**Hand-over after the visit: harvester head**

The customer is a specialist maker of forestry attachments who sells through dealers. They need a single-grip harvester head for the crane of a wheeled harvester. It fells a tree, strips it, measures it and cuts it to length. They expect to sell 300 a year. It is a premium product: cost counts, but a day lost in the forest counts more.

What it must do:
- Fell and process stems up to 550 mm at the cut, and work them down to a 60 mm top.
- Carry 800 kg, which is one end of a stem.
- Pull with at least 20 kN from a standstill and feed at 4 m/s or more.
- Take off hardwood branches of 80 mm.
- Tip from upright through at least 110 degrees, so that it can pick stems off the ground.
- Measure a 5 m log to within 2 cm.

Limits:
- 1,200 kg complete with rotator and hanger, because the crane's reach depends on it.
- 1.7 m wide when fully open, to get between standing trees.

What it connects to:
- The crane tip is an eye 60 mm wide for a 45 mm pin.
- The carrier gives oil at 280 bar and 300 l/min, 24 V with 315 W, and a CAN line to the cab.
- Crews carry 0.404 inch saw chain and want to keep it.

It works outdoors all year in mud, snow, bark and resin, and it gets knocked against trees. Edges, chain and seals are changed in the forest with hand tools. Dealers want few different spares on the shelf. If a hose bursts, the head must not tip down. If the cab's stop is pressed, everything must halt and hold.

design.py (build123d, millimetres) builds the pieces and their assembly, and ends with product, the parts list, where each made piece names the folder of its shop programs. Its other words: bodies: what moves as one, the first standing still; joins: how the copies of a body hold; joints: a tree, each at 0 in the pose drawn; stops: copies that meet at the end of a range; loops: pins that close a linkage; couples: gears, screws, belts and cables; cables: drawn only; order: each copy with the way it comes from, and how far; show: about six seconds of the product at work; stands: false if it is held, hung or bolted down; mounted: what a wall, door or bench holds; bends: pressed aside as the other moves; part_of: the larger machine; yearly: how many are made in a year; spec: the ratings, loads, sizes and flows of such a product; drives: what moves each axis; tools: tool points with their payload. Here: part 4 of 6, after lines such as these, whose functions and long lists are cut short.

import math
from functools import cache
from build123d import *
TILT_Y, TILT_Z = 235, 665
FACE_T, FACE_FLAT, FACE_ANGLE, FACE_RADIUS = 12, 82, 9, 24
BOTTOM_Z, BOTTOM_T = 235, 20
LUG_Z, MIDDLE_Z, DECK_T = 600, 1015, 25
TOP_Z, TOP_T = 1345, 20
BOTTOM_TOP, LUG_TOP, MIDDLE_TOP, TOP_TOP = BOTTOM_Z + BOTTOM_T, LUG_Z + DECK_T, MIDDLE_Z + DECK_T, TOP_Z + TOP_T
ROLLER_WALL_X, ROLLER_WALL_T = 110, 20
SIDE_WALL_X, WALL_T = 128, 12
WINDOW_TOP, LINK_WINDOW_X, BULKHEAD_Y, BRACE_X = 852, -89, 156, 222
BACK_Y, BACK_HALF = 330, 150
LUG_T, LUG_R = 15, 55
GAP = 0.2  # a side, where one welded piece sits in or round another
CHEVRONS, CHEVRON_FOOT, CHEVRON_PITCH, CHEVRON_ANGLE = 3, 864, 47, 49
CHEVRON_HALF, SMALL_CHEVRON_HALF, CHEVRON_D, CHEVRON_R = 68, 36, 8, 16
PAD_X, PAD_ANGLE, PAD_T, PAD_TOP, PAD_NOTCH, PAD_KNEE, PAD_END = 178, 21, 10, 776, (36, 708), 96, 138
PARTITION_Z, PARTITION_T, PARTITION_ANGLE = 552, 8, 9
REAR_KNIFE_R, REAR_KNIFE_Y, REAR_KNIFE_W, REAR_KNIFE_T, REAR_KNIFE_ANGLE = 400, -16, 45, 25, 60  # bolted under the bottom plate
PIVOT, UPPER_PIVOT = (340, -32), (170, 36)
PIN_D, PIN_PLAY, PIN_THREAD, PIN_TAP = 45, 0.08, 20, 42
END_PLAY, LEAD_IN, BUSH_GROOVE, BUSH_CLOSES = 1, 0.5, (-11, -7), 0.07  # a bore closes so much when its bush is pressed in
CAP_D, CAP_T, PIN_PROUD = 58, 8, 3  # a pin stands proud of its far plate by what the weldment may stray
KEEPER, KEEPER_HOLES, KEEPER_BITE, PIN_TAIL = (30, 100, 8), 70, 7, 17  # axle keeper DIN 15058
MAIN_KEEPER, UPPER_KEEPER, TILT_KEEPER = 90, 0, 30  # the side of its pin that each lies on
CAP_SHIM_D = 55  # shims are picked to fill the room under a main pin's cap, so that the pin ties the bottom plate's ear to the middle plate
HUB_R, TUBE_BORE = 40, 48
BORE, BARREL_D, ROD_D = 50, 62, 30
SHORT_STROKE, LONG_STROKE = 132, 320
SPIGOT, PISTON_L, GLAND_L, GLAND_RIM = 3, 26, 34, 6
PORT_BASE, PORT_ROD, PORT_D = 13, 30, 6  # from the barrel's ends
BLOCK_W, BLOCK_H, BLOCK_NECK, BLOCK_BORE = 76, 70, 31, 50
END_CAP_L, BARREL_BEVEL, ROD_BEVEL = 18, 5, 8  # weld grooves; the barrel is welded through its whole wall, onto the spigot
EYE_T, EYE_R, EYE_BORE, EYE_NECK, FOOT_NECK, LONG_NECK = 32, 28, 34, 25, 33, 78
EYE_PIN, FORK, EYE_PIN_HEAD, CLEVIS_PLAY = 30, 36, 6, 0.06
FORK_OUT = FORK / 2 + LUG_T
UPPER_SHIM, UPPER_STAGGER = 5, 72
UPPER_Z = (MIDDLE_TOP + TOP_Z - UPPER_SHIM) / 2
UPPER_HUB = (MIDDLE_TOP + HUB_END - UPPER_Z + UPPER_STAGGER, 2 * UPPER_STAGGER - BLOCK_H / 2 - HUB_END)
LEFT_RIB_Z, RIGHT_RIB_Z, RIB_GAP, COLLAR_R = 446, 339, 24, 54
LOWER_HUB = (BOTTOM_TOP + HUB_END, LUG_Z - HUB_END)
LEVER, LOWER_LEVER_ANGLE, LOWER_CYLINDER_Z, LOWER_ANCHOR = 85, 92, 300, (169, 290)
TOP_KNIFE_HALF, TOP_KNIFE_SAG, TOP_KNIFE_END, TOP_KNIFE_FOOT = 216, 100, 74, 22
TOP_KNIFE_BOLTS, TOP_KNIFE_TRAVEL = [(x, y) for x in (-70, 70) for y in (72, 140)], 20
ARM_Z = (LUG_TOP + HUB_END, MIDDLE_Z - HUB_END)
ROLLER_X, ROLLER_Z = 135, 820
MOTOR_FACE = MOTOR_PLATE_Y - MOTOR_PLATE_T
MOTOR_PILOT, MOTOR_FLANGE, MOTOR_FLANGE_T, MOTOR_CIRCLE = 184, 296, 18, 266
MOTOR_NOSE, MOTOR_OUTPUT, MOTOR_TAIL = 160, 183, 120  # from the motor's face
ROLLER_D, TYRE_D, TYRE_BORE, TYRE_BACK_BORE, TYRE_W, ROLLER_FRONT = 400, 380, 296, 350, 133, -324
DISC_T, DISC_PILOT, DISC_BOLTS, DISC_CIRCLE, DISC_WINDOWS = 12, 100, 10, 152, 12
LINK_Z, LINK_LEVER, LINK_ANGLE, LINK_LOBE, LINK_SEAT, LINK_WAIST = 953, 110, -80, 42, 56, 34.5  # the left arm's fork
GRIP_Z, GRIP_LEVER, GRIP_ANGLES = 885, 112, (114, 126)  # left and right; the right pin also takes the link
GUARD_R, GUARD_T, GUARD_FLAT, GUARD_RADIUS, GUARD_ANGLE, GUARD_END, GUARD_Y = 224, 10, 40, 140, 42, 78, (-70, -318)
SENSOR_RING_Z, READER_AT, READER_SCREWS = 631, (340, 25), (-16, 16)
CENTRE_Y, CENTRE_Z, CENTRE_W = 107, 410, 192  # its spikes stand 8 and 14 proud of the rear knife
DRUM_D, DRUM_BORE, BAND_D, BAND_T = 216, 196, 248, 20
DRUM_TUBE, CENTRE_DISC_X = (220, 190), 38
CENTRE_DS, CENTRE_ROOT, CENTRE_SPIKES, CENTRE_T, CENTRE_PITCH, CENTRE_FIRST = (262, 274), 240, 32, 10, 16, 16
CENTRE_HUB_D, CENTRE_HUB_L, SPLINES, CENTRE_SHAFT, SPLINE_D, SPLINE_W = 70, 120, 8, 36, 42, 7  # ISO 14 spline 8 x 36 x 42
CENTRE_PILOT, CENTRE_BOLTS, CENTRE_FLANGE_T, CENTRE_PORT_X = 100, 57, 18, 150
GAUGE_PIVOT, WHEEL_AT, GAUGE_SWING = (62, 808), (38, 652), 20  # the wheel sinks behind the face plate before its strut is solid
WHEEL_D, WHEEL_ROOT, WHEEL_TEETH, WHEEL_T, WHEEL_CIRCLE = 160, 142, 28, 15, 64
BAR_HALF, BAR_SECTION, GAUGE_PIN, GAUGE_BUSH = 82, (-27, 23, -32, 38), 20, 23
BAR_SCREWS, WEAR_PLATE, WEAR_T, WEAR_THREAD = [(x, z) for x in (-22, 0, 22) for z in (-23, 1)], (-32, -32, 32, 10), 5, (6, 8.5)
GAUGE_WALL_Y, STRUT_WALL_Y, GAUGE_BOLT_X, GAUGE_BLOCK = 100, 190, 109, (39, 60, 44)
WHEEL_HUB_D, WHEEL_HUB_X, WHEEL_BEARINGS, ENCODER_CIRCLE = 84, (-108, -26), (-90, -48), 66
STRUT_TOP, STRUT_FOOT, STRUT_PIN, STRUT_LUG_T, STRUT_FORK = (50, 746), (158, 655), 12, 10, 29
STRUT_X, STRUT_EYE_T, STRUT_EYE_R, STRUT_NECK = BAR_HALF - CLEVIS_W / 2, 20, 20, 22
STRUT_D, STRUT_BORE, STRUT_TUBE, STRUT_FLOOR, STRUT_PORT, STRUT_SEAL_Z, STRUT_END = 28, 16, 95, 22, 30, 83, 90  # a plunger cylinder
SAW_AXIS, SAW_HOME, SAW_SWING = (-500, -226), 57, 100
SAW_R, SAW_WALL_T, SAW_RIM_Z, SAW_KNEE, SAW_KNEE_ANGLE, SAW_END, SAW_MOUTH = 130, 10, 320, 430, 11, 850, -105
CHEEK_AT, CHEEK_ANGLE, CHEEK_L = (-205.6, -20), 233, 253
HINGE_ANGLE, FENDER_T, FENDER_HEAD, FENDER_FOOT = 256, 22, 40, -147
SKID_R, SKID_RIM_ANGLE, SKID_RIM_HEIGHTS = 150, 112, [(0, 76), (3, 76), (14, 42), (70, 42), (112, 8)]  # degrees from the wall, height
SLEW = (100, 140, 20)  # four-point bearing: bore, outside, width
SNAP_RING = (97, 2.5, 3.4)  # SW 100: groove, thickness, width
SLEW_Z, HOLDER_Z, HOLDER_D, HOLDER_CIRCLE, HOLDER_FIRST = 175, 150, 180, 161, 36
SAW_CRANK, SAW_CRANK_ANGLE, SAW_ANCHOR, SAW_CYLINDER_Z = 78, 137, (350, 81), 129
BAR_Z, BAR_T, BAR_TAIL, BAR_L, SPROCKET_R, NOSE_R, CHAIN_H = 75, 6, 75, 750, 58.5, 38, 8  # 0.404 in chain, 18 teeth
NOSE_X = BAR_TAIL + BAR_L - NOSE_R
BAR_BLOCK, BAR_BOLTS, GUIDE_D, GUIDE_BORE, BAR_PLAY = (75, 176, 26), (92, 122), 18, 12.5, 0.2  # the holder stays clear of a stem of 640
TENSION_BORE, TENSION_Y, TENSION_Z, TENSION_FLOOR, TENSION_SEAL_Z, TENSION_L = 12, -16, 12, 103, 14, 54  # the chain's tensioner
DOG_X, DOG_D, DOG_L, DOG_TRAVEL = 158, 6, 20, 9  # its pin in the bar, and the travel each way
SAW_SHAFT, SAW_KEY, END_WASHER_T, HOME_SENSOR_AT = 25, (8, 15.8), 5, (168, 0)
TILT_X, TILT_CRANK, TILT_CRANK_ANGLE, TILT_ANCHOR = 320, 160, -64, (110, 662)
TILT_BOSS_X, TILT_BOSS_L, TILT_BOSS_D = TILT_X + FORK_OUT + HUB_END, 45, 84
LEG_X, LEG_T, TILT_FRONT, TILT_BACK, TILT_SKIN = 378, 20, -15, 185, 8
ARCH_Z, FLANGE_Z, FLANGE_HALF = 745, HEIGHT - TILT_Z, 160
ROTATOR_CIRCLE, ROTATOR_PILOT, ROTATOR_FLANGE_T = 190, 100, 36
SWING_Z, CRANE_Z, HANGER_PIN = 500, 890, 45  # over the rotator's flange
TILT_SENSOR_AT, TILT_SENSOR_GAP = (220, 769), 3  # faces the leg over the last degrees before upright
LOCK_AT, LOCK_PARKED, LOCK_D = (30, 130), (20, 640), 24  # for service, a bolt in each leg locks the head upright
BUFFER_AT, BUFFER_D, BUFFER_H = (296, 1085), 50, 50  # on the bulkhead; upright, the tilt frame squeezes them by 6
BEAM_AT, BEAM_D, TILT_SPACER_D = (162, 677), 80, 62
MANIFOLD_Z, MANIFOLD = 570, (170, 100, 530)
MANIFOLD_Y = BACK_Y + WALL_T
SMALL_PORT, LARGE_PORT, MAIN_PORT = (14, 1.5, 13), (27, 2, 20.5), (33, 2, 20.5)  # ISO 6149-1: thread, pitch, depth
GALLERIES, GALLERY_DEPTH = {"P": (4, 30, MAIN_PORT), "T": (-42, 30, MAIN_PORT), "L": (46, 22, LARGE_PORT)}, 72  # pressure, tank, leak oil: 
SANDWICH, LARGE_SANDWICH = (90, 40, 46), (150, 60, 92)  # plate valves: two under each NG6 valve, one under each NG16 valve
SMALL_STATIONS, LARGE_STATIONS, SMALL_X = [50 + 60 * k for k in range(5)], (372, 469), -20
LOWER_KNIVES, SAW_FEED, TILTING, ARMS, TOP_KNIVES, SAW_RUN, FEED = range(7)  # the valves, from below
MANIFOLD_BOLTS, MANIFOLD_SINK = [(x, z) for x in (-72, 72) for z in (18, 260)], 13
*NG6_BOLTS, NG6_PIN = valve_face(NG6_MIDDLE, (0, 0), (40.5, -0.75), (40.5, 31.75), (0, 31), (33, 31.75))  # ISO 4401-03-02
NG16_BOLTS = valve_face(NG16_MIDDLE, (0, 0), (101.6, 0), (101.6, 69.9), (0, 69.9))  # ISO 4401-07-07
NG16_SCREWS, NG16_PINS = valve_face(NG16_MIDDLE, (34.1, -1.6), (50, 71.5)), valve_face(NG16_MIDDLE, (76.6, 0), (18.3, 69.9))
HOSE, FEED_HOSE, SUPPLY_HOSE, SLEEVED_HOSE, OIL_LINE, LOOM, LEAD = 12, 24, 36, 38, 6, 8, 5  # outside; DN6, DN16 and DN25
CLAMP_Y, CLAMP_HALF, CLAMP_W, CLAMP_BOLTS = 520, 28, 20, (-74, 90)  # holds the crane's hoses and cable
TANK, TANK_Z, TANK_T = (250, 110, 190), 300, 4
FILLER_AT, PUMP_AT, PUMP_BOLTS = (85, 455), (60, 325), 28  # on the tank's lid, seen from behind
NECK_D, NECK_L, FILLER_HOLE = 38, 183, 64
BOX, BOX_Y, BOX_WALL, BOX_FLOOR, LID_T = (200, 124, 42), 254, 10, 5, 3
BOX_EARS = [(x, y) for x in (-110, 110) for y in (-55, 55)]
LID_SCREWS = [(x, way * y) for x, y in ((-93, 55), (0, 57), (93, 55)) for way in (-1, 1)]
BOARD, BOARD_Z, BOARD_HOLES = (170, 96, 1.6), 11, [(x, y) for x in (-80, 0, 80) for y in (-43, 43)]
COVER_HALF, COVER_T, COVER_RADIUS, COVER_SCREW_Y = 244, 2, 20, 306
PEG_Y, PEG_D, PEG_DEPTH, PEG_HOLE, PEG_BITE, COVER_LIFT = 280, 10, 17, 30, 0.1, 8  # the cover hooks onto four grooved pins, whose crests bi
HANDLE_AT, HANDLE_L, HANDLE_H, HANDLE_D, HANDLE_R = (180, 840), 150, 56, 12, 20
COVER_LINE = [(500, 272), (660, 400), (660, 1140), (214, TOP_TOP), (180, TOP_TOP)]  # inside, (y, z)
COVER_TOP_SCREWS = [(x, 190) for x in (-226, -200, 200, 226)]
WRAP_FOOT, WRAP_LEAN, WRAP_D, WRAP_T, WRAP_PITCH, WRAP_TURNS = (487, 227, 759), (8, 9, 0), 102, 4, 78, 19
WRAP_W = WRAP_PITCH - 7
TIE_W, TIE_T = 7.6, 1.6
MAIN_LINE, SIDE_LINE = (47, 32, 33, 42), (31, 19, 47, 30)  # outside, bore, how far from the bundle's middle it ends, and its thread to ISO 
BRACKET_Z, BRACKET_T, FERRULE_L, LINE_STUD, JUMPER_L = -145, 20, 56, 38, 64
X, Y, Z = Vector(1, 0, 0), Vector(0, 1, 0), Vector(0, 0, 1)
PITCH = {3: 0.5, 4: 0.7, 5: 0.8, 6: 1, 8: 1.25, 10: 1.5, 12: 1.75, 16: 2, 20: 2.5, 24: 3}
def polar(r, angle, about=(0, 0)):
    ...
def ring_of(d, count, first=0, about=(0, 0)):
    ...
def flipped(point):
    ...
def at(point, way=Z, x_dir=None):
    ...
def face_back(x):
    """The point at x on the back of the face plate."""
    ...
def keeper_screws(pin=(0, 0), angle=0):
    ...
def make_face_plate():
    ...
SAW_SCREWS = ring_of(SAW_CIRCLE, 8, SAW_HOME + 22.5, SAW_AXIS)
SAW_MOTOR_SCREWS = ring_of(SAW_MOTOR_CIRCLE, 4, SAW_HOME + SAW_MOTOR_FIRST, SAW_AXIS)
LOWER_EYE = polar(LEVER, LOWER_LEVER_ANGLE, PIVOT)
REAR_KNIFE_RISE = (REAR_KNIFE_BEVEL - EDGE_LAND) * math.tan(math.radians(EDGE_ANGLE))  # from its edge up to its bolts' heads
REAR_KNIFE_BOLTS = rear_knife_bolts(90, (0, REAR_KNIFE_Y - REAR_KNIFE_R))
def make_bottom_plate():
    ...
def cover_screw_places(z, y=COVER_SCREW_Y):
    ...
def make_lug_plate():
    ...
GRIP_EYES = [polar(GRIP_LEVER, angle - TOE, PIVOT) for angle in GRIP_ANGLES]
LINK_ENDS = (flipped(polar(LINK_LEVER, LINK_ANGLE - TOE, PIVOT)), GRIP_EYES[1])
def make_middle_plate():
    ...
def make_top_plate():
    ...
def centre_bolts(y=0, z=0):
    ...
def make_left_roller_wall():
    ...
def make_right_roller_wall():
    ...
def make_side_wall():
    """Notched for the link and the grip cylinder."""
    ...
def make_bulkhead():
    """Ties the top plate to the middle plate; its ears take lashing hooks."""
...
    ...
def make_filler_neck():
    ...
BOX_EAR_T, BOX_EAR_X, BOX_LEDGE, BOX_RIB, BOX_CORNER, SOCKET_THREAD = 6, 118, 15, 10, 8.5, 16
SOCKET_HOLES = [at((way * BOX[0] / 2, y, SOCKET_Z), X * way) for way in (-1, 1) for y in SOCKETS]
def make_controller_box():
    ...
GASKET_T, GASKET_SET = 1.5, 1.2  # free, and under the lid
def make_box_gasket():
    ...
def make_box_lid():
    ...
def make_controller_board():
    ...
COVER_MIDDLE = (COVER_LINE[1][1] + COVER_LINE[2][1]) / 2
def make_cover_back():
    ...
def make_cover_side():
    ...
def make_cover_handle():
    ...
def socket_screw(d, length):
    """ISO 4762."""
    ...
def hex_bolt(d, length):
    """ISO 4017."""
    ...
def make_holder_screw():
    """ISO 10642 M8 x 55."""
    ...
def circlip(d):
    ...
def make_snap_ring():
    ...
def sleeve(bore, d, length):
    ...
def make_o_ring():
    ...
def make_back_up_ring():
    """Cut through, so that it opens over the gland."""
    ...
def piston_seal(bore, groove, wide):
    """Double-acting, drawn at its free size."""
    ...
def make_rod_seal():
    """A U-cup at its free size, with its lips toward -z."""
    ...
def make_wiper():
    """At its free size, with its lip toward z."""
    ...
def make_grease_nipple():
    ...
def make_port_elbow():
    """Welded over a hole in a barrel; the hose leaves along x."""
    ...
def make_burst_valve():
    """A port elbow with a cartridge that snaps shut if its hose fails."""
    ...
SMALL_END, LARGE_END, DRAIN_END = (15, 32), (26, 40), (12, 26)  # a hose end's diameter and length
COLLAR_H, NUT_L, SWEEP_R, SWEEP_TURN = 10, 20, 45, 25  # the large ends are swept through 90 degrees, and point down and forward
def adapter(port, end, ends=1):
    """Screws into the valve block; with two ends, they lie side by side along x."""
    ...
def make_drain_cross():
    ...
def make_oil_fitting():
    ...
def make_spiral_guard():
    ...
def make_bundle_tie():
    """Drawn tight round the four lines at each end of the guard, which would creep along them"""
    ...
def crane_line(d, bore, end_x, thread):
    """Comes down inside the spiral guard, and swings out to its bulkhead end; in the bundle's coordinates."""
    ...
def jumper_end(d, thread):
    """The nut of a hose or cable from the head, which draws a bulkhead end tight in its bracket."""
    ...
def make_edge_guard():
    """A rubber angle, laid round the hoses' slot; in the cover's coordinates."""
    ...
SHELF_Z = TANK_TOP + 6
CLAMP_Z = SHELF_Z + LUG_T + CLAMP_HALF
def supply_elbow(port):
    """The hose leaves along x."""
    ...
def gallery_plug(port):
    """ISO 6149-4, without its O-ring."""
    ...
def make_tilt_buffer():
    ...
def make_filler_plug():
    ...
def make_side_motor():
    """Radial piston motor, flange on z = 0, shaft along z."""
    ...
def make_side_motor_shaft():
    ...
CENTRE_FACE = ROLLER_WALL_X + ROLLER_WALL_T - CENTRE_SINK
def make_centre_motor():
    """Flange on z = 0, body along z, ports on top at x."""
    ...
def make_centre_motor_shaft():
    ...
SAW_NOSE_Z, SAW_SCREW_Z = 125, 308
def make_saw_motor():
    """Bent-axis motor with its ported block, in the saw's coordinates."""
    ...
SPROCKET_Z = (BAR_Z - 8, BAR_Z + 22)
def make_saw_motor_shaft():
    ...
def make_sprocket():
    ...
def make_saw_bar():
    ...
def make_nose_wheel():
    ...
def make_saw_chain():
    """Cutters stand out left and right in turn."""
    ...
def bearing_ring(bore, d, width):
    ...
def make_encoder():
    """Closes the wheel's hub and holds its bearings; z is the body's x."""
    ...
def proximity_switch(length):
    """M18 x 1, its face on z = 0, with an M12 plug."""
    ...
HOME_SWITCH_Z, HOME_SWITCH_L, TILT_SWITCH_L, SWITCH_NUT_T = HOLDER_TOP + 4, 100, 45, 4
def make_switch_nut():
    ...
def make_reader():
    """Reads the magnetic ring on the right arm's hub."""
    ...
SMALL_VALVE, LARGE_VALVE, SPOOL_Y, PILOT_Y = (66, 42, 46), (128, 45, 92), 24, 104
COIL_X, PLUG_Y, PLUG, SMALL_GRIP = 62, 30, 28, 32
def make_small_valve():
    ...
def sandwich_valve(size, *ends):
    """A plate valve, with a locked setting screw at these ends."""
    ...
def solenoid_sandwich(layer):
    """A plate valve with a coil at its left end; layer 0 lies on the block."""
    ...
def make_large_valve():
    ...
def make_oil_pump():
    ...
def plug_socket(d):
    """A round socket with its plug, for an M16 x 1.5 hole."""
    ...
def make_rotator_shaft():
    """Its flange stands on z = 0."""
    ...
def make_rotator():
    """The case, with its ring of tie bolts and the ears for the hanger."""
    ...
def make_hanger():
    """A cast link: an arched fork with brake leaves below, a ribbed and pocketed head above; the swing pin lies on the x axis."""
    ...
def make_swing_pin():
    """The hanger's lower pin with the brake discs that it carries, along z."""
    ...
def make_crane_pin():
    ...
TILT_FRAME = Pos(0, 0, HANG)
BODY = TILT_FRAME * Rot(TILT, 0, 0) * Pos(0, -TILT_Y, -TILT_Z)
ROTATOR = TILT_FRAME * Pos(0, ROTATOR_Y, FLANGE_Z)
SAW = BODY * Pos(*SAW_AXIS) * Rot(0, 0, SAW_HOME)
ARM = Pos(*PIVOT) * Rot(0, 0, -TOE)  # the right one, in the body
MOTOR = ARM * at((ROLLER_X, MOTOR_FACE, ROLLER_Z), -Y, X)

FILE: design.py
GUARD = ARM * at((ROLLER_X + GUARD_R + GUARD_T, 0, ROLLER_Z), -X, Z)
CENTRE = at((0, CENTRE_Y, CENTRE_Z), X, Z)
GAUGE = BODY * Pos(0, *GAUGE_PIVOT)
WHEEL = BODY * at((0, *WHEEL_AT), X, Y)
VALVES = BODY * Pos(0, MANIFOLD_Y, MANIFOLD_Z)
CONTROLLER = BODY * Pos(0, BOX_Y, MIDDLE_TOP)

UPPER_KNIVES = [at((-UPPER_PIVOT[0], UPPER_PIVOT[1], UPPER_Z + UPPER_STAGGER), -Z, -X), Pos(*UPPER_PIVOT, UPPER_Z - UPPER_STAGGER)]
STRUT_WAY = Vector(0, STRUT_FOOT[0] - STRUT_TOP[0], STRUT_FOOT[1] - STRUT_TOP[1]).normalized()


def across(y, t):
    """For a plate drawn in (x, z) that stands from y to y + t."""
    return at((0, y + t, 0), -Y, X)


def along(x):
    """For a plate drawn in (y, z) that stands from x on."""
    return at((x, 0, 0), X, Y)


def twin(place, t=None):
    """The same place on the left; a plate of thickness t is turned over."""
    plane = Plane(place)
    x, z = (Vector(-v.X, v.Y, v.Z) for v in (plane.x_dir, plane.z_dir))
    origin = Vector(-plane.origin.X, plane.origin.Y, plane.origin.Z)
    return at(origin, z, x) if t is None else at(origin + z * t, -z, x)


def both(*places, t=None, on=BODY):
    """Left copies first, then right."""
    return [on * twin(p, t) for p in places] + [on * p for p in places]


def spot(place, *point):
    return (place * Pos(*point)).position if point else place.position


def heading(place, way=Z):
    return spot(place, *way) - spot(place)


class Ram:
    """A cylinder between two pins. Its place has z along the rod, y along the pins, and x toward the ports."""

    def __init__(self, name, on, works, base, tip, ports, stroke, foot, hoses, clock=0):
        self.name, self.on, self.works, self.stroke, self.foot = name, on, works, stroke, foot
        self.length, way = (tip - base).length, (tip - base).normalized()
        self.place = at(base, way, (ports - way * ports.dot(way)).normalized())
        self.tip = self.place * Pos(0, 0, self.length)
        self.barrel = self.place * Pos(0, 0, foot + END_CAP_L if foot else BLOCK_NECK) * Rot(0, 0, clock)
        self.gland = self.barrel * Pos(0, 0, stroke + DEAD)
        self.rod = self.tip * Pos(0, 0, -EYE_NECK - rod_length(stroke))
        self.out = (spot(self.rod) - spot(self.barrel)).dot(way) - SPIGOT - 1
        self.eyes = [self.tip * at((0, -EYE_T / 2, 0), Y, -Z), self.place * at((0, -EYE_T / 2, 0), Y, Z)]
        self.elbows = [self.barrel * at((BARREL_D / 2, 0, z), X, Z) * Rot(0, 0, turn) for z, turn in zip((PORT_BASE, stroke + DEAD - PORT_ROD), hoses)]


def rams():
    back, found = heading(BODY, Y), []
    for side, way, place in zip(("left", "right"), (-1, 1), UPPER_KNIVES):
        base = spot(BODY, -way * UPPER_PIVOT[0], UPPER_PIVOT[1], place.position.Z)
        found.append(Ram(f"{side} upper", "frame", f"{side} upper knife", base, spot(BODY * place, *UPPER_EYE), back, SHORT_STROKE, 0, (-90, -90)))
    for side, way in (("left", -1), ("right", 1)):
        base, tip = (spot(BODY, way * x, y, LOWER_CYLINDER_Z) for x, y in (LOWER_ANCHOR, LOWER_EYE))
        ports = heading(BODY).cross(tip - base) * way
        found.append(Ram(f"{side} lower", "frame", f"{side} lower knife", base, tip, ports, SHORT_STROKE, FOOT_NECK, (-way * 90, 180 + way * 25)))
    base, tip = spot(SAW, *SAW_ANCHOR, SAW_CYLINDER_Z), spot(SAW, *SAW_EYE, SAW_CYLINDER_Z)
    found.append(Ram("saw", "frame", "bar holder", base, tip, heading(BODY).cross(tip - base), SHORT_STROKE, FOOT_NECK, (180, 180), 90))
    base, tip = spot(BODY, *flipped(GRIP_EYES[0]), GRIP_Z), spot(BODY, *GRIP_EYES[1], GRIP_Z)
    found.append(Ram("grip", "left arm", "right arm", base, tip, back, LONG_STROKE, LONG_NECK, (0, 180)))
    for side, way in (("left", -1), ("right", 1)):
        base, tip = spot(TILT_FRAME, way * TILT_X, *TILT_ANCHOR), spot(BODY, way * TILT_X, *TILT_EYE)
        found.append(Ram(f"{side} tilt", "tilt frame", "frame", base, tip, X.cross(tip - base), LONG_STROKE, LONG_NECK, (way * 15, way * 25)))
    return found


RAMS = rams()
LINK = BODY * Pos(*LINK_ENDS[0], LINK_Z - EYE_T / 2)


def pin_place(middle, way):
    """An eye pin through a fork, with its head toward way."""
    return at(middle + way * FORK_OUT, way)


STEM = heading(BODY)
EYE_PINS = [  # (place, the body that carries it)
    *[(pin_place(spot(r.tip), STEM * way), r.works) for r, way in zip(RAMS[:4], (-1, 1, 1, 1))],
    *[(pin_place(spot(r.place), STEM), "frame") for r in RAMS[2:5]],
    *[(pin_place(middle, STEM), "left arm") for middle in (spot(RAMS[5].place), spot(BODY, *LINK_ENDS[0], LINK_Z))],
    *[(pin_place(spot(r.place), -X * way), "tilt frame") for r, way in zip(RAMS[6:], (-1, 1))],
    *[(pin_place(spot(r.tip), X * way), "frame") for r, way in zip(RAMS[6:], (-1, 1))],
]
LINK_PIN = pin_place(spot(BODY, *LINK_ENDS[1], LINK_Z), STEM)
PINS = [  # main pins, upper pins, tilt pins
    *both(at((*PIVOT, BOTTOM_Z), Z, polar(1, MAIN_KEEPER))), *both(at((*UPPER_PIVOT, TOP_TOP), -Z, polar(1, UPPER_KEEPER))),
    *both(at((TILT_PIN_X, TILT_Y, TILT_Z), X, (0, *polar(1, TILT_KEEPER)))),
]
KEEPERS = [p * at((0, 0, 0), -Z, X) for p in PINS]
CAPS = [p * Pos(0, 0, length) for pins, length in ((PINS[:2], MAIN_PIN_L), (PINS[4:], TILT_PIN_L)) for p in pins]
BUSHES = [  # upper knives, lower knives, arms, tilt frame
    *[BODY * p * at((0, 0, z), Z * way) for p in UPPER_KNIVES for z, way in zip(UPPER_HUB, (-1, 1))],
    *[p for ends in (LOWER_HUB, ARM_Z) for p in both(*[at((*PIVOT, z), Z * way) for z, way in zip(ends, (-1, 1))])],
    *both(at((TILT_BOSS_X, 0, 0), -X, -Y), on=TILT_FRAME),
]
FORK_CHEEKS = (-FORK_OUT, FORK / 2)
TILT_BOSSES = both(at((TILT_BOSS_X, 0, 0), X, -Y), on=TILT_FRAME)
LOWER_KNIVES_AT = [BODY * Pos(*flipped(PIVOT), LEFT_RIB_Z), BODY * Pos(*PIVOT, RIGHT_RIB_Z)]
LEVERS = both(*[Pos(*PIVOT, LOWER_CYLINDER_Z + z) * Rot(0, 0, LOWER_LEVER_ANGLE) for z in FORK_CHEEKS], t=LUG_T)
ROLLER_ARMS = both(ARM * Pos(0, 0, ROLLER_Z), t=0)
LEFT_GRIP, RIGHT_GRIP = (ARM * Rot(0, 0, angle) for angle in GRIP_ANGLES)
GRIP_LEVERS = [*[BODY * twin(LEFT_GRIP * Pos(0, 0, GRIP_Z + z), LUG_T) for z in FORK_CHEEKS], *[BODY * RIGHT_GRIP * Pos(0, 0, z) for z in (GRIP_Z - FORK_OUT, LINK_Z + FORK / 2)]]
ROLLER = MOTOR * Pos(0, 0, MOTOR_FACE - ROLLER_FRONT)
DISC = MOTOR * Pos(0, 0, MOTOR_OUTPUT)
NIPPLES = [  # upper cylinders' feet, arms, upper knives, lower knives, tilt frame
    *[r.place * at((NIPPLE_WELL[1] - BLOCK_W / 2, 0, 0), -X) for r in RAMS[:2]], *[p * ARM_NIPPLE for p in ROLLER_ARMS],
    *[BODY * p * UPPER_NIPPLE for p in UPPER_KNIVES], *[p * lower_nipple(hand) for p, hand in zip(LOWER_KNIVES_AT, (-1, 1))], *[p * BOSS_NIPPLE for p in TILT_BOSSES],
]
CENTRE_MOTOR = CENTRE * Pos(0, 0, CENTRE_FACE)
CENTRE_ROWS = [CENTRE * Pos(0, 0, CENTRE_FIRST + k * CENTRE_PITCH) * Rot(0, 0, 180 / CENTRE_SPIKES * (k % 2)) for k in range(5)]
STRUT_PINS = [BODY * at((STRUT_X - STRUT_FORK / 2 - STRUT_LUG_T, *p), -X) for p in (STRUT_TOP, STRUT_FOOT)]
STRUT_ROD, STRUT_SLEEVE = BODY * at((STRUT_X, *STRUT_TOP), STRUT_WAY, X), BODY * at((STRUT_X, *STRUT_FOOT), -STRUT_WAY, X)
STRUT_LUGS = (STRUT_X - STRUT_FORK / 2 - STRUT_LUG_T, STRUT_X + STRUT_FORK / 2)
CHEVRON_PLACES = [BODY * at((0, -CHEVRON_D / 2, CHEVRON_FOOT + k * CHEVRON_PITCH), -Y, X) for k in range(CHEVRONS)]
PAD = Pos(*face_back(PAD_X)) * Rot(0, 0, PAD_ANGLE) * across(0, PAD_T)
SAW_BOX_WALL = SAW * at((0, SAW_R, 0), Y, -X)
FENDER = BODY * Pos(*SAW_AXIS) * Rot(0, 0, HINGE_ANGLE)
LOW_PLATES, HIGH_PLATES, SMALL_VALVES = ([VALVES * Pos(SMALL_X, MANIFOLD[1] + layer * SANDWICH[1], z) for z in SMALL_STATIONS] for layer in range(3))
LARGE_PLATES, LARGE_VALVES = ([VALVES * Pos(0, MANIFOLD[1] + layer * LARGE_SANDWICH[1], z) for z in LARGE_STATIONS] for layer in range(2))
REDUCED = (LOWER_KNIVES, SAW_FEED, ARMS, TOP_KNIVES)
MOUTHS = [[VALVES * work_port(station, side) * Rot(0, 0, 0 if station < SAW_RUN else (1 - 2 * side) * SWEEP_TURN) for side in (0, 1)] for station in range(FEED + 1)]
INLETS, PLUGGED = ([VALVES * gallery_end(name, way) for name in GALLERIES] for way in (-1, 1))
WRAP = TILT_FRAME * Pos(*WRAP_FOOT) * Rot(*WRAP_LEAN)
JUMPERS = [WRAP * at((*p, BRACKET_Z - BRACKET_T), -Z, Y) for p in MAIN_ENDS + SIDE_ENDS]  # pressure, return, leak oil, cable
TANK_LID = BODY * at((0, TANK_LID_Y, 0), Y, -X)
PUMP, FILLER = (TANK_LID * Pos(*p, TANK_LID_T) for p in (PUMP_AT, FILLER_AT))
SOCKET_PLACES = [CONTROLLER * place for place in SOCKET_HOLES]
COVER = BODY * at((0, COVER_LINE[1][0] + COVER_T, COVER_MIDDLE), -Y, Z)
DRAIN = VALVES * DRAIN_PORT
OILER, TENSION_FEED = (SAW * Pos(0, 0, BAR_TOP) * inlet for inlet in (OIL_INLET, TENSION_INLET))
TENSIONER = SAW * at((TENSION_FLOOR + DOG_TRAVEL, TENSION_Y, BAR_TOP + TENSION_Z), X, Z)
TILT_SWITCH = BODY * at((LEG_X - TILT_SENSOR_GAP, *TILT_SENSOR_AT), -X)
HOME_SWITCH = SAW * Pos(*HOME_SENSOR_AT, HOME_SWITCH_Z)
READER = BODY * Pos(*READER_AT, LUG_TOP)
ROOF_WAY = Vector(ROOF[1][0] - ROOF[0][0], 0, ROOF[1][1] - ROOF[0][1]).normalized()

if __name__ == "__main__":
    def each(places, piece):
        return [place * piece for place in places]

    short_rams, long_rams = RAMS[:5], RAMS[5:]
    assembly = Compound(children=[
        BODY * Pos(0, 0, BOTTOM_Z) * make_bottom_plate(),  # Bottom plate-1
        BODY * Pos(0, 0, LUG_Z) * make_lug_plate(),  # Lug plate-1
        BODY * Pos(0, 0, MIDDLE_Z) * make_middle_plate(),  # Middle plate-1
        BODY * Pos(0, 0, TOP_Z) * make_top_plate(),  # Top plate-1
        BODY * across(0, FACE_T) * make_face_plate(),  # Face plate-1
        BODY * twin(along(ROLLER_WALL_X)) * make_left_roller_wall(),  # Left roller wall-1
        BODY * along(ROLLER_WALL_X) * make_right_roller_wall(),  # Right roller wall-1
        *each(both(along(SIDE_WALL_X), t=WALL_T), make_side_wall()),  # Side wall
        BODY * across(BULKHEAD_Y, WALL_T) * make_bulkhead(),  # Bulkhead-1
        *each(both(along(BRACE_X), t=WALL_T), make_top_brace()),  # Top brace
        *each(both(at((BUFFER_AT[0], BULKHEAD_Y + WALL_T, BUFFER_AT[1]), Y)), make_tilt_buffer()),  # Tilt buffer
        BODY * across(BACK_Y, WALL_T) * make_back_wall(),  # Back wall-1
        BODY * Pos(0, 0, PARTITION_Z) * make_partition(),  # Partition-1
        *each(CHEVRON_PLACES, make_chevron()),  # Chevron
        CHEVRON_PLACES[0] * make_small_chevron(),  # Small chevron-1
        BODY * twin(PAD) * make_left_pad(),  # Left pad-1
        BODY * PAD * make_right_pad(),  # Right pad-1
        BODY * across(GAUGE_WALL_Y, LUG_T) * make_gauge_wall(),  # Gauge wall-1
        BODY * across(GAUGE_WALL_Y - LUG_T, LUG_T) * make_gauge_stop(),  # Gauge stop-1
        BODY * across(STRUT_WALL_Y, LUG_T) * make_strut_wall(),  # Strut wall-1
        *each([BODY * at((x, *STRUT_FOOT), X, -Y) for x in STRUT_LUGS], make_strut_anchor()),  # Strut anchor
        *each(both(*[Pos(*LOWER_ANCHOR, LOWER_CYLINDER_Z + z) for z in FORK_CHEEKS], t=LUG_T), make_knife_anchor()),  # Knife anchor
        *each(both(*[along(TILT_X + x) for x in FORK_CHEEKS], t=LUG_T), make_tilt_cheek()),  # Tilt cheek
        *each(both(at((BEAM_X, *BEAM_AT), X)), make_tilt_beam()),  # Tilt beam
        *each(both(at((TILT_X - FORK / 2, TILT_Y, TILT_Z), X)), make_tilt_spacer()),  # Tilt spacer
        BODY * Pos(0, REAR_KNIFE_Y - REAR_KNIFE_R, BOTTOM_Z - REAR_KNIFE_T) * Rot(0, 0, 90 - REAR_KNIFE_ANGLE / 2) * make_rear_knife(),  # Rear knife-1
        *each([BODY * at((*p, BOTTOM_Z - REAR_KNIFE_T + REAR_KNIFE_RISE), -Z) for p in REAR_KNIFE_BOLTS], hex_bolt(12, 30)),  # Rear knife bolt
        SAW_BOX_WALL * make_saw_wall(),  # Saw wall-1
        SAW_BOX_WALL * make_saw_drum(),  # Saw drum-1
        SAW * Rot(0, 0, SAW_WALL_ROLL + 1) * at((0, SKID_R - SAW_WALL_T, 0), Y, -X) * make_skid_rim(),  # Skid rim-1
        SAW * along(SAW_END) * make_saw_end(),  # Saw end-1
        SAW * make_skid(),  # Skid-1
        BODY * Pos(*CHEEK_AT) * Rot(0, 0, CHEEK_ANGLE) * across(-WALL_T, WALL_T) * make_saw_cheek(),  # Saw cheek-1
        FENDER * at((SAW_R - 1, 0, SAW_RIM_Z), X, Y) * make_lid_lug(),  # Lid lug-1
        FENDER * Pos(0, 0, BOTTOM_Z) * make_fender(),  # Fender-1
        *each([SAW * Pos(*SAW_ANCHOR, SAW_CYLINDER_Z + z) * Rot(0, 0, -90) for z in FORK_CHEEKS], make_saw_anchor()),  # Saw anchor
        BODY * at((0, TANK_LID_Y, TANK_TOP), -Z, X) * make_tank(),  # Tank-1
        BODY * Pos(0, 0, TANK_Z - TANK_T) * make_tank_floor(),  # Tank floor-1
        TANK_LID * make_tank_lid(),  # Tank lid-1
        FILLER * make_filler_neck(),  # Filler neck-1

        *each(PINS[:2], make_main_pin()),  # Main pin
        *each(PINS[2:4], make_upper_pin()),  # Upper pin
        *each(PINS[4:], make_tilt_pin()),  # Tilt pin
        *each(KEEPERS, make_pin_keeper()),  # Pin keeper
        *each([place * Pos(*p, KEEPER[2]) for place in KEEPERS for p in keeper_screws()], hex_bolt(12, 20)),  # Keeper bolt
        *each([p * Pos(0, 0, -PIN_PROUD) for p in CAPS[:2]], washer(CAP_SHIM_D, PIN_D + GAP, PIN_PROUD)),  # Cap shim
        *each(CAPS, make_pin_cap()),  # Pin cap
        *each([p * Pos(0, 0, CAP_T) for p in CAPS], hex_bolt(20, 40)),  # Cap bolt
        *each(BUSHES, make_pivot_bush()),  # Pivot bush
        *each([BODY * p * Pos(0, 0, 2 * UPPER_STAGGER + (BLOCK_H + END_PLAY) / 2) for p in UPPER_KNIVES], make_pin_spacer()),  # Pin spacer
        *each(both(Pos(*UPPER_PIVOT, TOP_Z - UPPER_SHIM)), make_pin_shim()),  # Pin shim
        *each([p for p, _ in EYE_PINS[:4] + EYE_PINS[7:]], make_eye_pin()),  # Eye pin
        *each([p for p, _ in EYE_PINS[4:7]], make_anchor_pin()),  # Anchor pin
        LINK_PIN * make_link_pin(),  # Link pin-1
        *each([p * Pos(0, 0, -EYE_GRIP - 1.55) for p, _ in EYE_PINS] + [LINK_PIN * Pos(0, 0, -LINK_GRIP - 1.55), SAW * Pos(*SAW_EYE, HOLDER_Z - STUD_GRIP - 1.55)], circlip(EYE_PIN)),  # Eye circlip

        *each([r.barrel for r in short_rams], make_short_barrel()),  # Short barrel
        *each([r.barrel for r in long_rams], make_long_barrel()),  # Long barrel
        *each([r.rod for r in short_rams], make_short_rod()),  # Short rod
        *each([r.rod for r in long_rams], make_long_rod()),  # Long rod
        *each([r.rod for r in RAMS], make_piston()),  # Piston
        *each([r.gland for r in RAMS], make_gland()),  # Gland
        *each([r.rod * Pos(0, 0, PISTON_SEAL_Z) for r in RAMS], piston_seal(BORE, SEAL_GROOVE, SEAL_WIDE)),  # Piston seal
        *each([r.gland * Pos(0, 0, GLAND_RING_Z) for r in RAMS], make_o_ring()),  # Gland ring
        *each([r.gland * Pos(0, 0, GLAND_GROOVE[1] - BACK_UP_T) for r in RAMS], make_back_up_ring()),  # Back-up ring
        *each([r.gland * Pos(0, 0, ROD_SEAL_Z) for r in RAMS], make_rod_seal()),  # Rod seal
        *each([r.gland for r in RAMS], make_guide_bush()),  # Guide bush
        *each([r.gland * Pos(0, 0, GLAND_RIM - WIPER[1]) for r in RAMS], make_wiper()),  # Wiper
        RAMS[3].rod * Pos(0, 0, PISTON_L) * make_stop_ring(),  # Stop ring-1
        *each([r.rod * Pos(0, 0, PISTON_L) for r in (RAMS[2], RAMS[4])], make_stop_collar()),  # Stop collar
        *each([r.rod * Pos(0, 0, PISTON_L) for r in RAMS[6:]], make_stop_tube()),  # Stop tube
        *each([r.place for r in RAMS[:2]], make_base_block()),  # Base block
        *each([r.place * at((0, y, 0), Y) for r in RAMS[:2] for y in (-BLOCK_H / 2, BLOCK_H / 2 - 28)], sleeve(PIN_D, BLOCK_BORE, 28)),  # Block bush
        *each([r.barrel for r in RAMS[2:]], make_end_cap()),  # End cap
        *each([r.eyes[0] for r in RAMS], make_eye()),  # Eye
        *each([r.eyes[1] for r in RAMS[2:5]], make_foot_eye()),  # Foot eye
        *each([r.eyes[1] for r in long_rams], make_long_eye()),  # Long eye
        *each([p * Pos(0, 0, (EYE_T - 30) / 2) for p in [r.eyes[0] for r in RAMS] + [r.eyes[1] for r in RAMS[2:]] + [LINK, LINK * Pos(*LINK_SPAN)]], sleeve(EYE_PIN, EYE_BORE, 30)),  # Eye bush
        *each([LINK * Pos(*p, z) for p in ((0, 0), LINK_SPAN) for z in (-LINK_SHIM, EYE_T)], sleeve(EYE_PIN + 0.1, 42, LINK_SHIM)),  # Link shim
        *each([p for r in RAMS[:6] for p in r.elbows] + [r.elbows[1] for r in RAMS[6:]] + [STRUT_SLEEVE * STRUT_INLET], make_port_elbow()),  # Port elbow
        *each([r.elbows[0] for r in RAMS[6:]], make_burst_valve()),  # Burst valve
        *each(NIPPLES, make_grease_nipple()),  # Grease nipple

        *each([BODY * p for p in UPPER_KNIVES], make_upper_knife()),  # Upper knife
        LOWER_KNIVES_AT[0] * make_left_lower_knife(),  # Left lower knife-1
        LOWER_KNIVES_AT[1] * make_right_lower_knife(),  # Right lower knife-1
        *each(LEVERS[0:4:2], make_low_lever()),  # Low lever
        LEVERS[1] * make_lever(),  # Knife lever-1
        LEVERS[3] * make_ring_lever(),  # Ring lever-1
        BODY * Pos(0, 0, TOP_TOP) * make_top_knife(),  # Top knife-1
        *each([BODY * Pos(*p, TOP_TOP + TOP_KNIFE_FOOT) for p in TOP_KNIFE_BOLTS], washer(37, 21, 3)),  # Knife washer
        *each([BODY * Pos(*p, TOP_TOP + TOP_KNIFE_FOOT + 3) for p in TOP_KNIFE_BOLTS], hex_bolt(20, 45)),  # Knife bolt

        ROLLER_ARMS[0] * make_left_arm(),  # Left arm-1
        ROLLER_ARMS[1] * make_right_arm(),  # Right arm-1
        *each(GRIP_LEVERS, make_grip_lever()),  # Grip lever
        BODY * RIGHT_GRIP * Pos(0, 0, GRIP_Z + FORK / 2) * make_middle_lever(),  # Middle lever-1
        LINK * make_link(),  # Link-1
        *each([BODY * twin(GUARD) * Rot(0, 0, 180), BODY * GUARD], make_roller_guard()),  # Roller guard
        *each(both(MOTOR, t=WALL_T), make_guard_flange()),  # Guard flange
        *each(both(*[MOTOR * Pos(*p, WALL_T) for p in GUARD_SCREWS]), hex_bolt(16, 30)),  # Guard bolt
        *each(both(MOTOR), make_side_motor()),  # Side motor
        *each(both(MOTOR), make_side_motor_shaft()),  # Side motor shaft
        *each(both(*[MOTOR * Pos(*p, MOTOR_FLANGE_T) for p in MOTOR_SCREWS]), socket_screw(16, 35)),  # Motor screw
        *each(both(ROLLER), make_roller_tyre()),  # Roller tyre
        *each(both(DISC), make_roller_disc()),  # Roller disc
        *each(both(*[DISC * Pos(*p, DISC_T) for p in ring_of(DISC_CIRCLE, DISC_BOLTS)]), hex_bolt(16, 30)),  # Roller bolt
        BODY * Pos(*PIVOT, SENSOR_RING_Z) * washer(94, 2 * HUB_R + 0.1, 10),  # Sensor ring-1
        READER * make_reader(),  # Reader-1
        *each([READER * Pos(x, 0, 16) for x in READER_SCREWS], socket_screw(5, 25)),  # Reader screw

        BODY * CENTRE * Pos(0, 0, -CENTRE_W / 2) * make_centre_drum(),  # Centre drum-1
        BODY * CENTRE * Pos(0, 0, -CENTRE_HUB_L / 2) * make_centre_hub(),  # Centre hub-1
        *each(both(CENTRE * Pos(0, 0, CENTRE_DISC_X)), make_centre_disc()),  # Centre disc
        BODY * CENTRE * Pos(0, 0, -BAND_T / 2) * make_centre_band(),  # Centre band-1
        *each(both(*CENTRE_ROWS[:3]), make_inner_ring()),  # Inner ring
        *each(both(*CENTRE_ROWS[3:]), make_outer_ring()),  # Outer ring
        *each(both(CENTRE_MOTOR), make_centre_motor()),  # Centre motor
        *each(both(CENTRE_MOTOR), make_centre_motor_shaft()),  # Centre motor shaft
        *each(both(*[CENTRE_MOTOR * Pos(*p, CENTRE_FLANGE_T) for p in centre_bolts()]), socket_screw(12, 35)),  # Centre screw

        GAUGE * make_gauge_arm(),  # Gauge arm-1

        GAUGE * across(BAR_SECTION[0] - WEAR_T, WEAR_T) * make_wear_plate(),  # Wear plate-1
        *each([GAUGE * p * Pos(0, 0, WEAR_T) for p in BAR_SCREW_PLACES], socket_screw(6, 12)),  # Wear screw
        *each(both(at((BAR_HALF, *GAUGE_PIVOT), -X)), sleeve(GAUGE_PIN, GAUGE_BUSH, 25)),  # Gauge bush
        GAUGE * at((-GAUGE_PIN_HALF, 0, 0), X) * make_gauge_pin(),  # Gauge pin-1
        *each(both(at((BLOCK_X, GAUGE_WALL_Y, GAUGE_PIVOT[1]), -Y, X)), make_pivot_block()),  # Pivot block
        *each(both(at((GAUGE_BOLT_X, GAUGE_WALL_Y - GAUGE_BLOCK[1], GAUGE_PIVOT[1]), -Y)), socket_screw(12, 75)),  # Block screw
        WHEEL * make_wheel_hub(),  # Wheel hub-1
        WHEEL * make_bearing_spacer(),  # Bearing spacer-1
        *each([WHEEL * Pos(0, 0, z) for z in WHEEL_BEARINGS], bearing_ring(32, *BEARING_6005[1:])),  # Wheel bearing outer
        *each([WHEEL * Pos(0, 0, z) for z in WHEEL_BEARINGS], bearing_ring(BEARING_6005[0], 32, BEARING_6005[2])),  # Wheel bearing inner
        WHEEL * make_wheel_shaft(),  # Wheel shaft-1
        WHEEL * Pos(0, 0, WHEEL_BEARINGS[0] - 1.25) * circlip(25),  # Wheel circlip-1
        WHEEL * Pos(0, 0, SHAFT_END) * Solid.make_cylinder(3, 3),  # Magnet-1
        WHEEL * Pos(0, 0, -WHEEL_T / 2) * make_measuring_wheel(),  # Measuring wheel-1
        *each([WHEEL * Pos(*p, WHEEL_T / 2) for p in ring_of(WHEEL_CIRCLE, 4)], socket_screw(8, 30)),  # Wheel screw
        WHEEL * make_encoder(),  # Encoder-1
        *each([WHEEL * at((*p, WHEEL_HUB_X[0] - 8), -Z) for p in ENCODER_SCREWS], socket_screw(5, 16)),  # Encoder screw
        STRUT_ROD * make_strut_rod(),  # Strut rod-1
        STRUT_ROD * at((-STRUT_EYE_T / 2, 0, 0), X, Z) * make_strut_eye(),  # Strut eye-1
        STRUT_ROD * Pos(0, 0, STRUT_SEAL_Z) * piston_seal(STRUT_BORE, STRUT_BORE - SMALL_SEAL_STEP, SMALL_SEAL_WIDE),  # Strut seal-1
        STRUT_SLEEVE * make_strut_sleeve(),  # Strut sleeve-1
        *each(STRUT_PINS, make_strut_pin()),  # Strut pin
        *each([p * Pos(0, 0, -STRUT_GRIP - 1.05) for p in STRUT_PINS], circlip(STRUT_PIN)),  # Strut circlip

        SAW * make_saw_hub(),  # Saw hub-1
        *each([BODY * Pos(*p, BOTTOM_TOP) for p in SAW_SCREWS], socket_screw(10, 40)),  # Saw hub screw
        SAW * Pos(0, 0, SLEW_Z) * bearing_ring(SLEW[0], 120, SLEW[2]),  # Slew bearing inner-1
        SAW * Pos(0, 0, SLEW_Z) * bearing_ring(120, *SLEW[1:]),  # Slew bearing outer-1
        SAW * Pos(0, 0, SLEW_Z - SNAP_RING[1] - 0.05) * make_snap_ring(),  # Slew circlip-1
        SAW * make_holder_ring(),  # Holder ring-1
        SAW * Pos(0, 0, SLEW_TOP) * make_holder_lid(),  # Holder lid-1
        SAW * Pos(0, 0, HOLDER_Z) * make_holder_plate(),  # Holder plate-1
        *each([SAW * at((*p, HOLDER_Z), -Z) for p in HOLDER_SCREWS], make_holder_screw()),  # Holder screw
        SAW * Pos(*SAW_EYE, HOLDER_Z) * make_crank_stud(),  # Crank stud-1
        SAW * Pos(*CATCHER, CATCHER_Z) * make_chain_catcher(),  # Chain catcher-1
        SAW * Pos(0, 0, BAR_TOP) * make_bar_block(),  # Bar block-1
        TENSIONER * make_tension_plunger(),  # Tension plunger-1
        TENSIONER * Pos(0, 0, TENSION_SEAL_Z) * piston_seal(TENSION_BORE, TENSION_BORE - SMALL_SEAL_STEP, SMALL_SEAL_WIDE),  # Tension seal-1
        SAW * Pos(DOG_X, TENSION_Y, BAR_TOP - BAR_T + 1) * sleeve(0, DOG_D, DOG_L),  # Tension dog-1
        TENSION_FEED * make_oil_fitting(),  # Tension fitting-1
        *each([SAW * Pos(x, 0, BAR_CLAMP_Z + CLAMP_T) for x in BAR_BOLTS], make_bar_guide()),  # Bar guide
        SAW * Pos(0, 0, BAR_Z) * make_saw_bar(),  # Saw bar-1
        SAW * Pos(NOSE_X, 0, BAR_Z - 1.1) * make_nose_wheel(),  # Nose wheel-1
        SAW * Pos(0, 0, BAR_Z) * make_saw_chain(),  # Saw chain-1
        SAW * Pos(0, 0, BAR_CLAMP_Z) * make_bar_clamp(),  # Bar clamp-1
        *each([SAW * at((x, 0, BAR_CLAMP_Z), -Z) for x in BAR_BOLTS], hex_bolt(12, 35)),  # Bar screw
        SAW * make_saw_motor(),  # Saw motor-1
        SAW * make_saw_motor_shaft(),  # Saw motor shaft-1
        *each([BODY * Pos(*p, SAW_SCREW_Z) for p in SAW_MOTOR_SCREWS], socket_screw(12, 70)),  # Saw motor screw
        SAW * make_sprocket(),  # Sprocket-1
        SAW * Pos(0, 0, SPROCKET_Z[0] - END_WASHER_T) * washer(32, 10.5, END_WASHER_T),  # Sprocket washer-1
        SAW * at((0, 0, SPROCKET_Z[0] - END_WASHER_T), -Z) * hex_bolt(10, 25),  # Sprocket screw-1
        HOME_SWITCH * proximity_switch(HOME_SWITCH_L),  # Home switch-1
        TILT_SWITCH * proximity_switch(TILT_SWITCH_L),  # Tilt switch-1
        *each([SAW * Pos(*HOME_SENSOR_AT, BOTTOM_TOP), BODY * at((TILT_X + FORK_OUT, *TILT_SENSOR_AT), X)], make_switch_nut()),  # Switch nut

        VALVES * make_valve_block(),  # Valve block-1
        *each([VALVES * at((x, MANIFOLD[1] - MANIFOLD_SINK, z), Y) for x, z in MANIFOLD_BOLTS], socket_screw(12, 100)),  # Valve block screw
        *each([LOW_PLATES[k] for k in REDUCED], sandwich_valve(SANDWICH, -1, 1)),  # Shock valve
        *each([HIGH_PLATES[k] for k in REDUCED], solenoid_sandwich(1)),  # Reducing valve
        LOW_PLATES[TILTING] * solenoid_sandwich(0),  # Float valve-1
        HIGH_PLATES[TILTING] * sandwich_valve(SANDWICH, -1, 1),  # Holding valve-1
        LARGE_PLATES[0] * sandwich_valve(LARGE_SANDWICH, 1),  # Flow limiter-1
        LARGE_PLATES[1] * sandwich_valve(LARGE_SANDWICH, -1, 1),  # Brake valve-1
        *each(SMALL_VALVES, make_small_valve()),  # Small valve
        *each([p * at((x, SMALL_GRIP, z), Y) for p in SMALL_VALVES for x, z in NG6_BOLTS], socket_screw(5, 120)),  # Small valve screw
        *each(LARGE_VALVES, make_large_valve()),  # Large valve
        *each([p * at((x, LARGE_VALVE[1], z), Y) for p in LARGE_VALVES for x, z in NG16_BOLTS], socket_screw(10, 120)),  # Large valve screw
        *each([p * at((x, LARGE_VALVE[1], z), Y) for p in LARGE_VALVES for x, z in NG16_SCREWS], socket_screw(6, 120)),  # Middle valve screw
        *each([MOUTHS[SAW_FEED][1], MOUTHS[ARMS][1]], adapter(SMALL_PORT, SMALL_END)),  # Small adapter
        *each(MOUTHS[LOWER_KNIVES] + MOUTHS[TILTING] + MOUTHS[TOP_KNIVES] + [MOUTHS[SAW_FEED][0], MOUTHS[ARMS][0]], adapter(SMALL_PORT, SMALL_END, 2)),  # Small twin adapter
        *each(MOUTHS[SAW_RUN], adapter(LARGE_PORT, LARGE_END)),  # Large adapter
        *each(MOUTHS[FEED], adapter(MAIN_PORT, LARGE_END, 2)),  # Large twin adapter
        DRAIN * make_drain_cross(),  # Drain cross-1
        OILER * make_oil_fitting(),  # Oil fitting-1
        WRAP * make_spiral_guard(),  # Spiral guard-1
        *each([WRAP * Pos(0, 0, z) for z in (-TIE_W, WRAP_TURNS * WRAP_PITCH + WRAP_W)], make_bundle_tie()),  # Bundle tie
        WRAP * Pos(0, 0, BRACKET_Z - BRACKET_T) * make_hose_bracket(),  # Hose bracket-1
        *each([WRAP, WRAP * Rot(0, 0, 180)], crane_line(*MAIN_LINE)),  # Crane hose
        WRAP * Rot(0, 0, 90) * crane_line(*SIDE_LINE),  # Leak hose-1
        WRAP * Rot(0, 0, 270) * crane_line(*SIDE_LINE),  # Cable conduit-1
        *each(JUMPERS[:2], jumper_end(SUPPLY_HOSE, MAIN_LINE[3])),  # Supply union
        JUMPERS[2] * jumper_end(FEED_HOSE, SIDE_LINE[3]),  # Leak union-1
        JUMPERS[3] * jumper_end(2 * LOOM, SIDE_LINE[3]),  # Conduit gland-1
        *each(INLETS[:2], supply_elbow(MAIN_PORT)),  # Supply elbow
        INLETS[2] * supply_elbow(LARGE_PORT),  # Drain elbow-1
        *each(PLUGGED[:2], gallery_plug(MAIN_PORT)),  # Gallery plug
        PLUGGED[2] * gallery_plug(LARGE_PORT),  # Drain plug-1
        BODY * Pos(0, 0, SHELF_Z) * make_hose_shelf(),  # Hose shelf-1
        *each([BODY * at((0, CLAMP_Y - way * CLAMP_W / 2, CLAMP_Z), Y * way, X) for way in (1, -1)], make_hose_clamp()),  # Hose clamp
        *each([BODY * Pos(x, CLAMP_Y, CLAMP_Z + CLAMP_HALF) for x in CLAMP_BOLTS], hex_bolt(10, 70)),  # Hose clamp bolt
        FILLER * Pos(0, 0, NECK_L) * make_filler_plug(),  # Filler plug-1
        PUMP * make_oil_pump(),  # Oil pump-1
        *each([TANK_LID * p * Pos(0, 0, 6) for p in PUMP_SCREWS], socket_screw(6, 12)),  # Pump screw
        CONTROLLER * make_controller_box(),  # Controller box-1
        CONTROLLER * Pos(0, 0, BOARD_Z) * make_controller_board(),  # Controller board-1
        *each([CONTROLLER * Pos(*p, BOARD_Z + BOARD[2]) for p in BOARD_HOLES], socket_screw(3, 8)),  # Board screw
        CONTROLLER * Pos(0, 0, BOX[2]) * make_box_gasket(),  # Box gasket-1
        CONTROLLER * Pos(0, 0, BOX[2] + GASKET_SET) * make_box_lid(),  # Box lid-1
        *each([CONTROLLER * Pos(*p, BOX[2] + GASKET_SET + LID_T) for p in LID_SCREWS], socket_screw(4, 12)),  # Lid screw
        *each([CONTROLLER * Pos(*p, BOX_EAR_T) for p in BOX_EARS], socket_screw(6, 16)),  # Box screw
        *each(SOCKET_PLACES[:4] + SOCKET_PLACES[5:], plug_socket(18.5)),  # Socket
        SOCKET_PLACES[4] * plug_socket(15),  # Supply socket-1
        COVER * make_cover_back(),  # Cover back-1
        COVER * make_edge_guard(),  # Edge guard-1
        *each(both(along(COVER_HALF), t=COVER_T), make_cover_side()),  # Cover side
        *each(both(at((HANDLE_AT[0], COVER_LINE[1][0] + COVER_T, HANDLE_AT[1]), Y, Z)), make_cover_handle()),  # Cover handle
        *each([BODY * p * Pos(0, 0, -PEG_DEPTH) for z in (LUG_Z, MIDDLE_Z) for p in cover_screw_places(z, PEG_Y)], sleeve(0, PEG_D + PEG_BITE, 24)),  # Cover peg
        *each([BODY * p * Pos(0, 0, GAP + COVER_T) for z in (LUG_Z, MIDDLE_Z) for p in cover_screw_places(z)], hex_bolt(10, 20)),  # Cover screw
        *each([BODY * Pos(*p, TOP_TOP + COVER_T) for p in COVER_TOP_SCREWS], socket_screw(8, 16)),  # Cover top screw

        TILT_FRAME * at((0, TILT_FRONT, 0), -Y, Z) * make_tilt_front(),  # Tilt front-1
        TILT_FRAME * at((0, TILT_BACK + TILT_SKIN, 0), -Y, Z) * make_tilt_back(),  # Tilt back-1
        *each(both(along(LEG_X), t=LEG_T, on=TILT_FRAME), make_tilt_leg()),  # Tilt leg
        *each(both(at((LEG_OUT, *LOCK_PARKED), X), on=TILT_FRAME), hex_bolt(LOCK_D, 60)),  # Lock bolt
        *each(TILT_BOSSES, make_tilt_boss()),  # Tilt boss
        TILT_FRAME * Pos(0, 0, ARCH_Z) * make_tilt_arch(),  # Tilt arch-1
        *each(both(at((ROOF[0][0], 0, ROOF[0][1]), ROOF_WAY.cross(Y), ROOF_WAY), t=TILT_SKIN, on=TILT_FRAME), make_tilt_roof()),  # Tilt roof
        *each(both(*[at((TILT_X + x, *TILT_ANCHOR), X, -Z) for x in FORK_CHEEKS], t=LUG_T, on=TILT_FRAME), make_tilt_anchor()),  # Tilt anchor
        TILT_FRAME * Pos(0, 0, FLANGE_UNDER) * make_rotator_flange(),  # Rotator flange-1
        ROTATOR * make_rotator_shaft(),  # Rotator shaft-1
        *each([ROTATOR * Pos(*p, ROTATOR_FLANGE_T) for p in ROTATOR_SCREWS], hex_bolt(16, 60)),  # Rotator bolt
        ROTATOR * make_rotator(),  # Rotator-1
        ROTATOR * Pos(0, 0, SWING_Z) * make_hanger(),  # Hanger-1
        ROTATOR * at((0, 0, SWING_Z), X) * make_swing_pin(),  # Swing pin-1
        ROTATOR * at((0, 0, CRANE_Z), Y) * make_crane_pin(),  # Crane pin-1
    ])


# ---------------------------------------------------------------- product

STEEL, WEAR, ALLOY = "structural steel S355", "wear steel 450 HB", "alloy steel 42CrMo4"
GREY, YELLOW, BLACK = "#34363a paint", "#e0a012 paint", "#1c1c1f paint"


def made(material, finish, *names, **more):
    return {name: {"folder": name.lower().replace(" ", "_"), "material": material, "finish": finish, **more} for name in names}


def bought(what, *names, **more):
    return {name: {"bought": what, **more} for name in names}


def thread(male, d, place, length, pitch=None):
    """A thread that runs from this place against its z."""
    return {"male": male, "d": d, "pitch": pitch or PITCH[d], "from": spot(place), "to": spot(place, 0, 0, -length)}


def of(name, *numbers):
    return [f"{name}-{n}" for n in numbers]


def span(name, first, last):
    return of(name, *range(first, last + 1))


def sided(side, **counts):
    return [copy for name, n in counts.items() for copy in span(name.replace("_", " "), side * n + 1, side * n + n)]


def ram_copies(k):
    """Barrel, rod, foot and the bushes in the foot of the k-th cylinder, counted from 1."""
    size, n = ("Short", k) if k <= 5 else ("Long", k - 5)
    foot = [f"Base block-{k}"] if k <= 2 else [f"End cap-{k - 2}", f"Foot eye-{k - 2}" if k <= 5 else f"Long eye-{n}"]
    return f"{size} barrel-{n}", f"{size} rod-{n}", foot, of("Block bush", 2 * k - 1, 2 * k) if k <= 2 else [f"Eye bush-{k + 6}"]


def ram_ports(k):
    return sided(k - 1, Port_elbow=2) if k <= 6 else [f"Burst valve-{k - 6}", f"Port elbow-{k + 6}"]
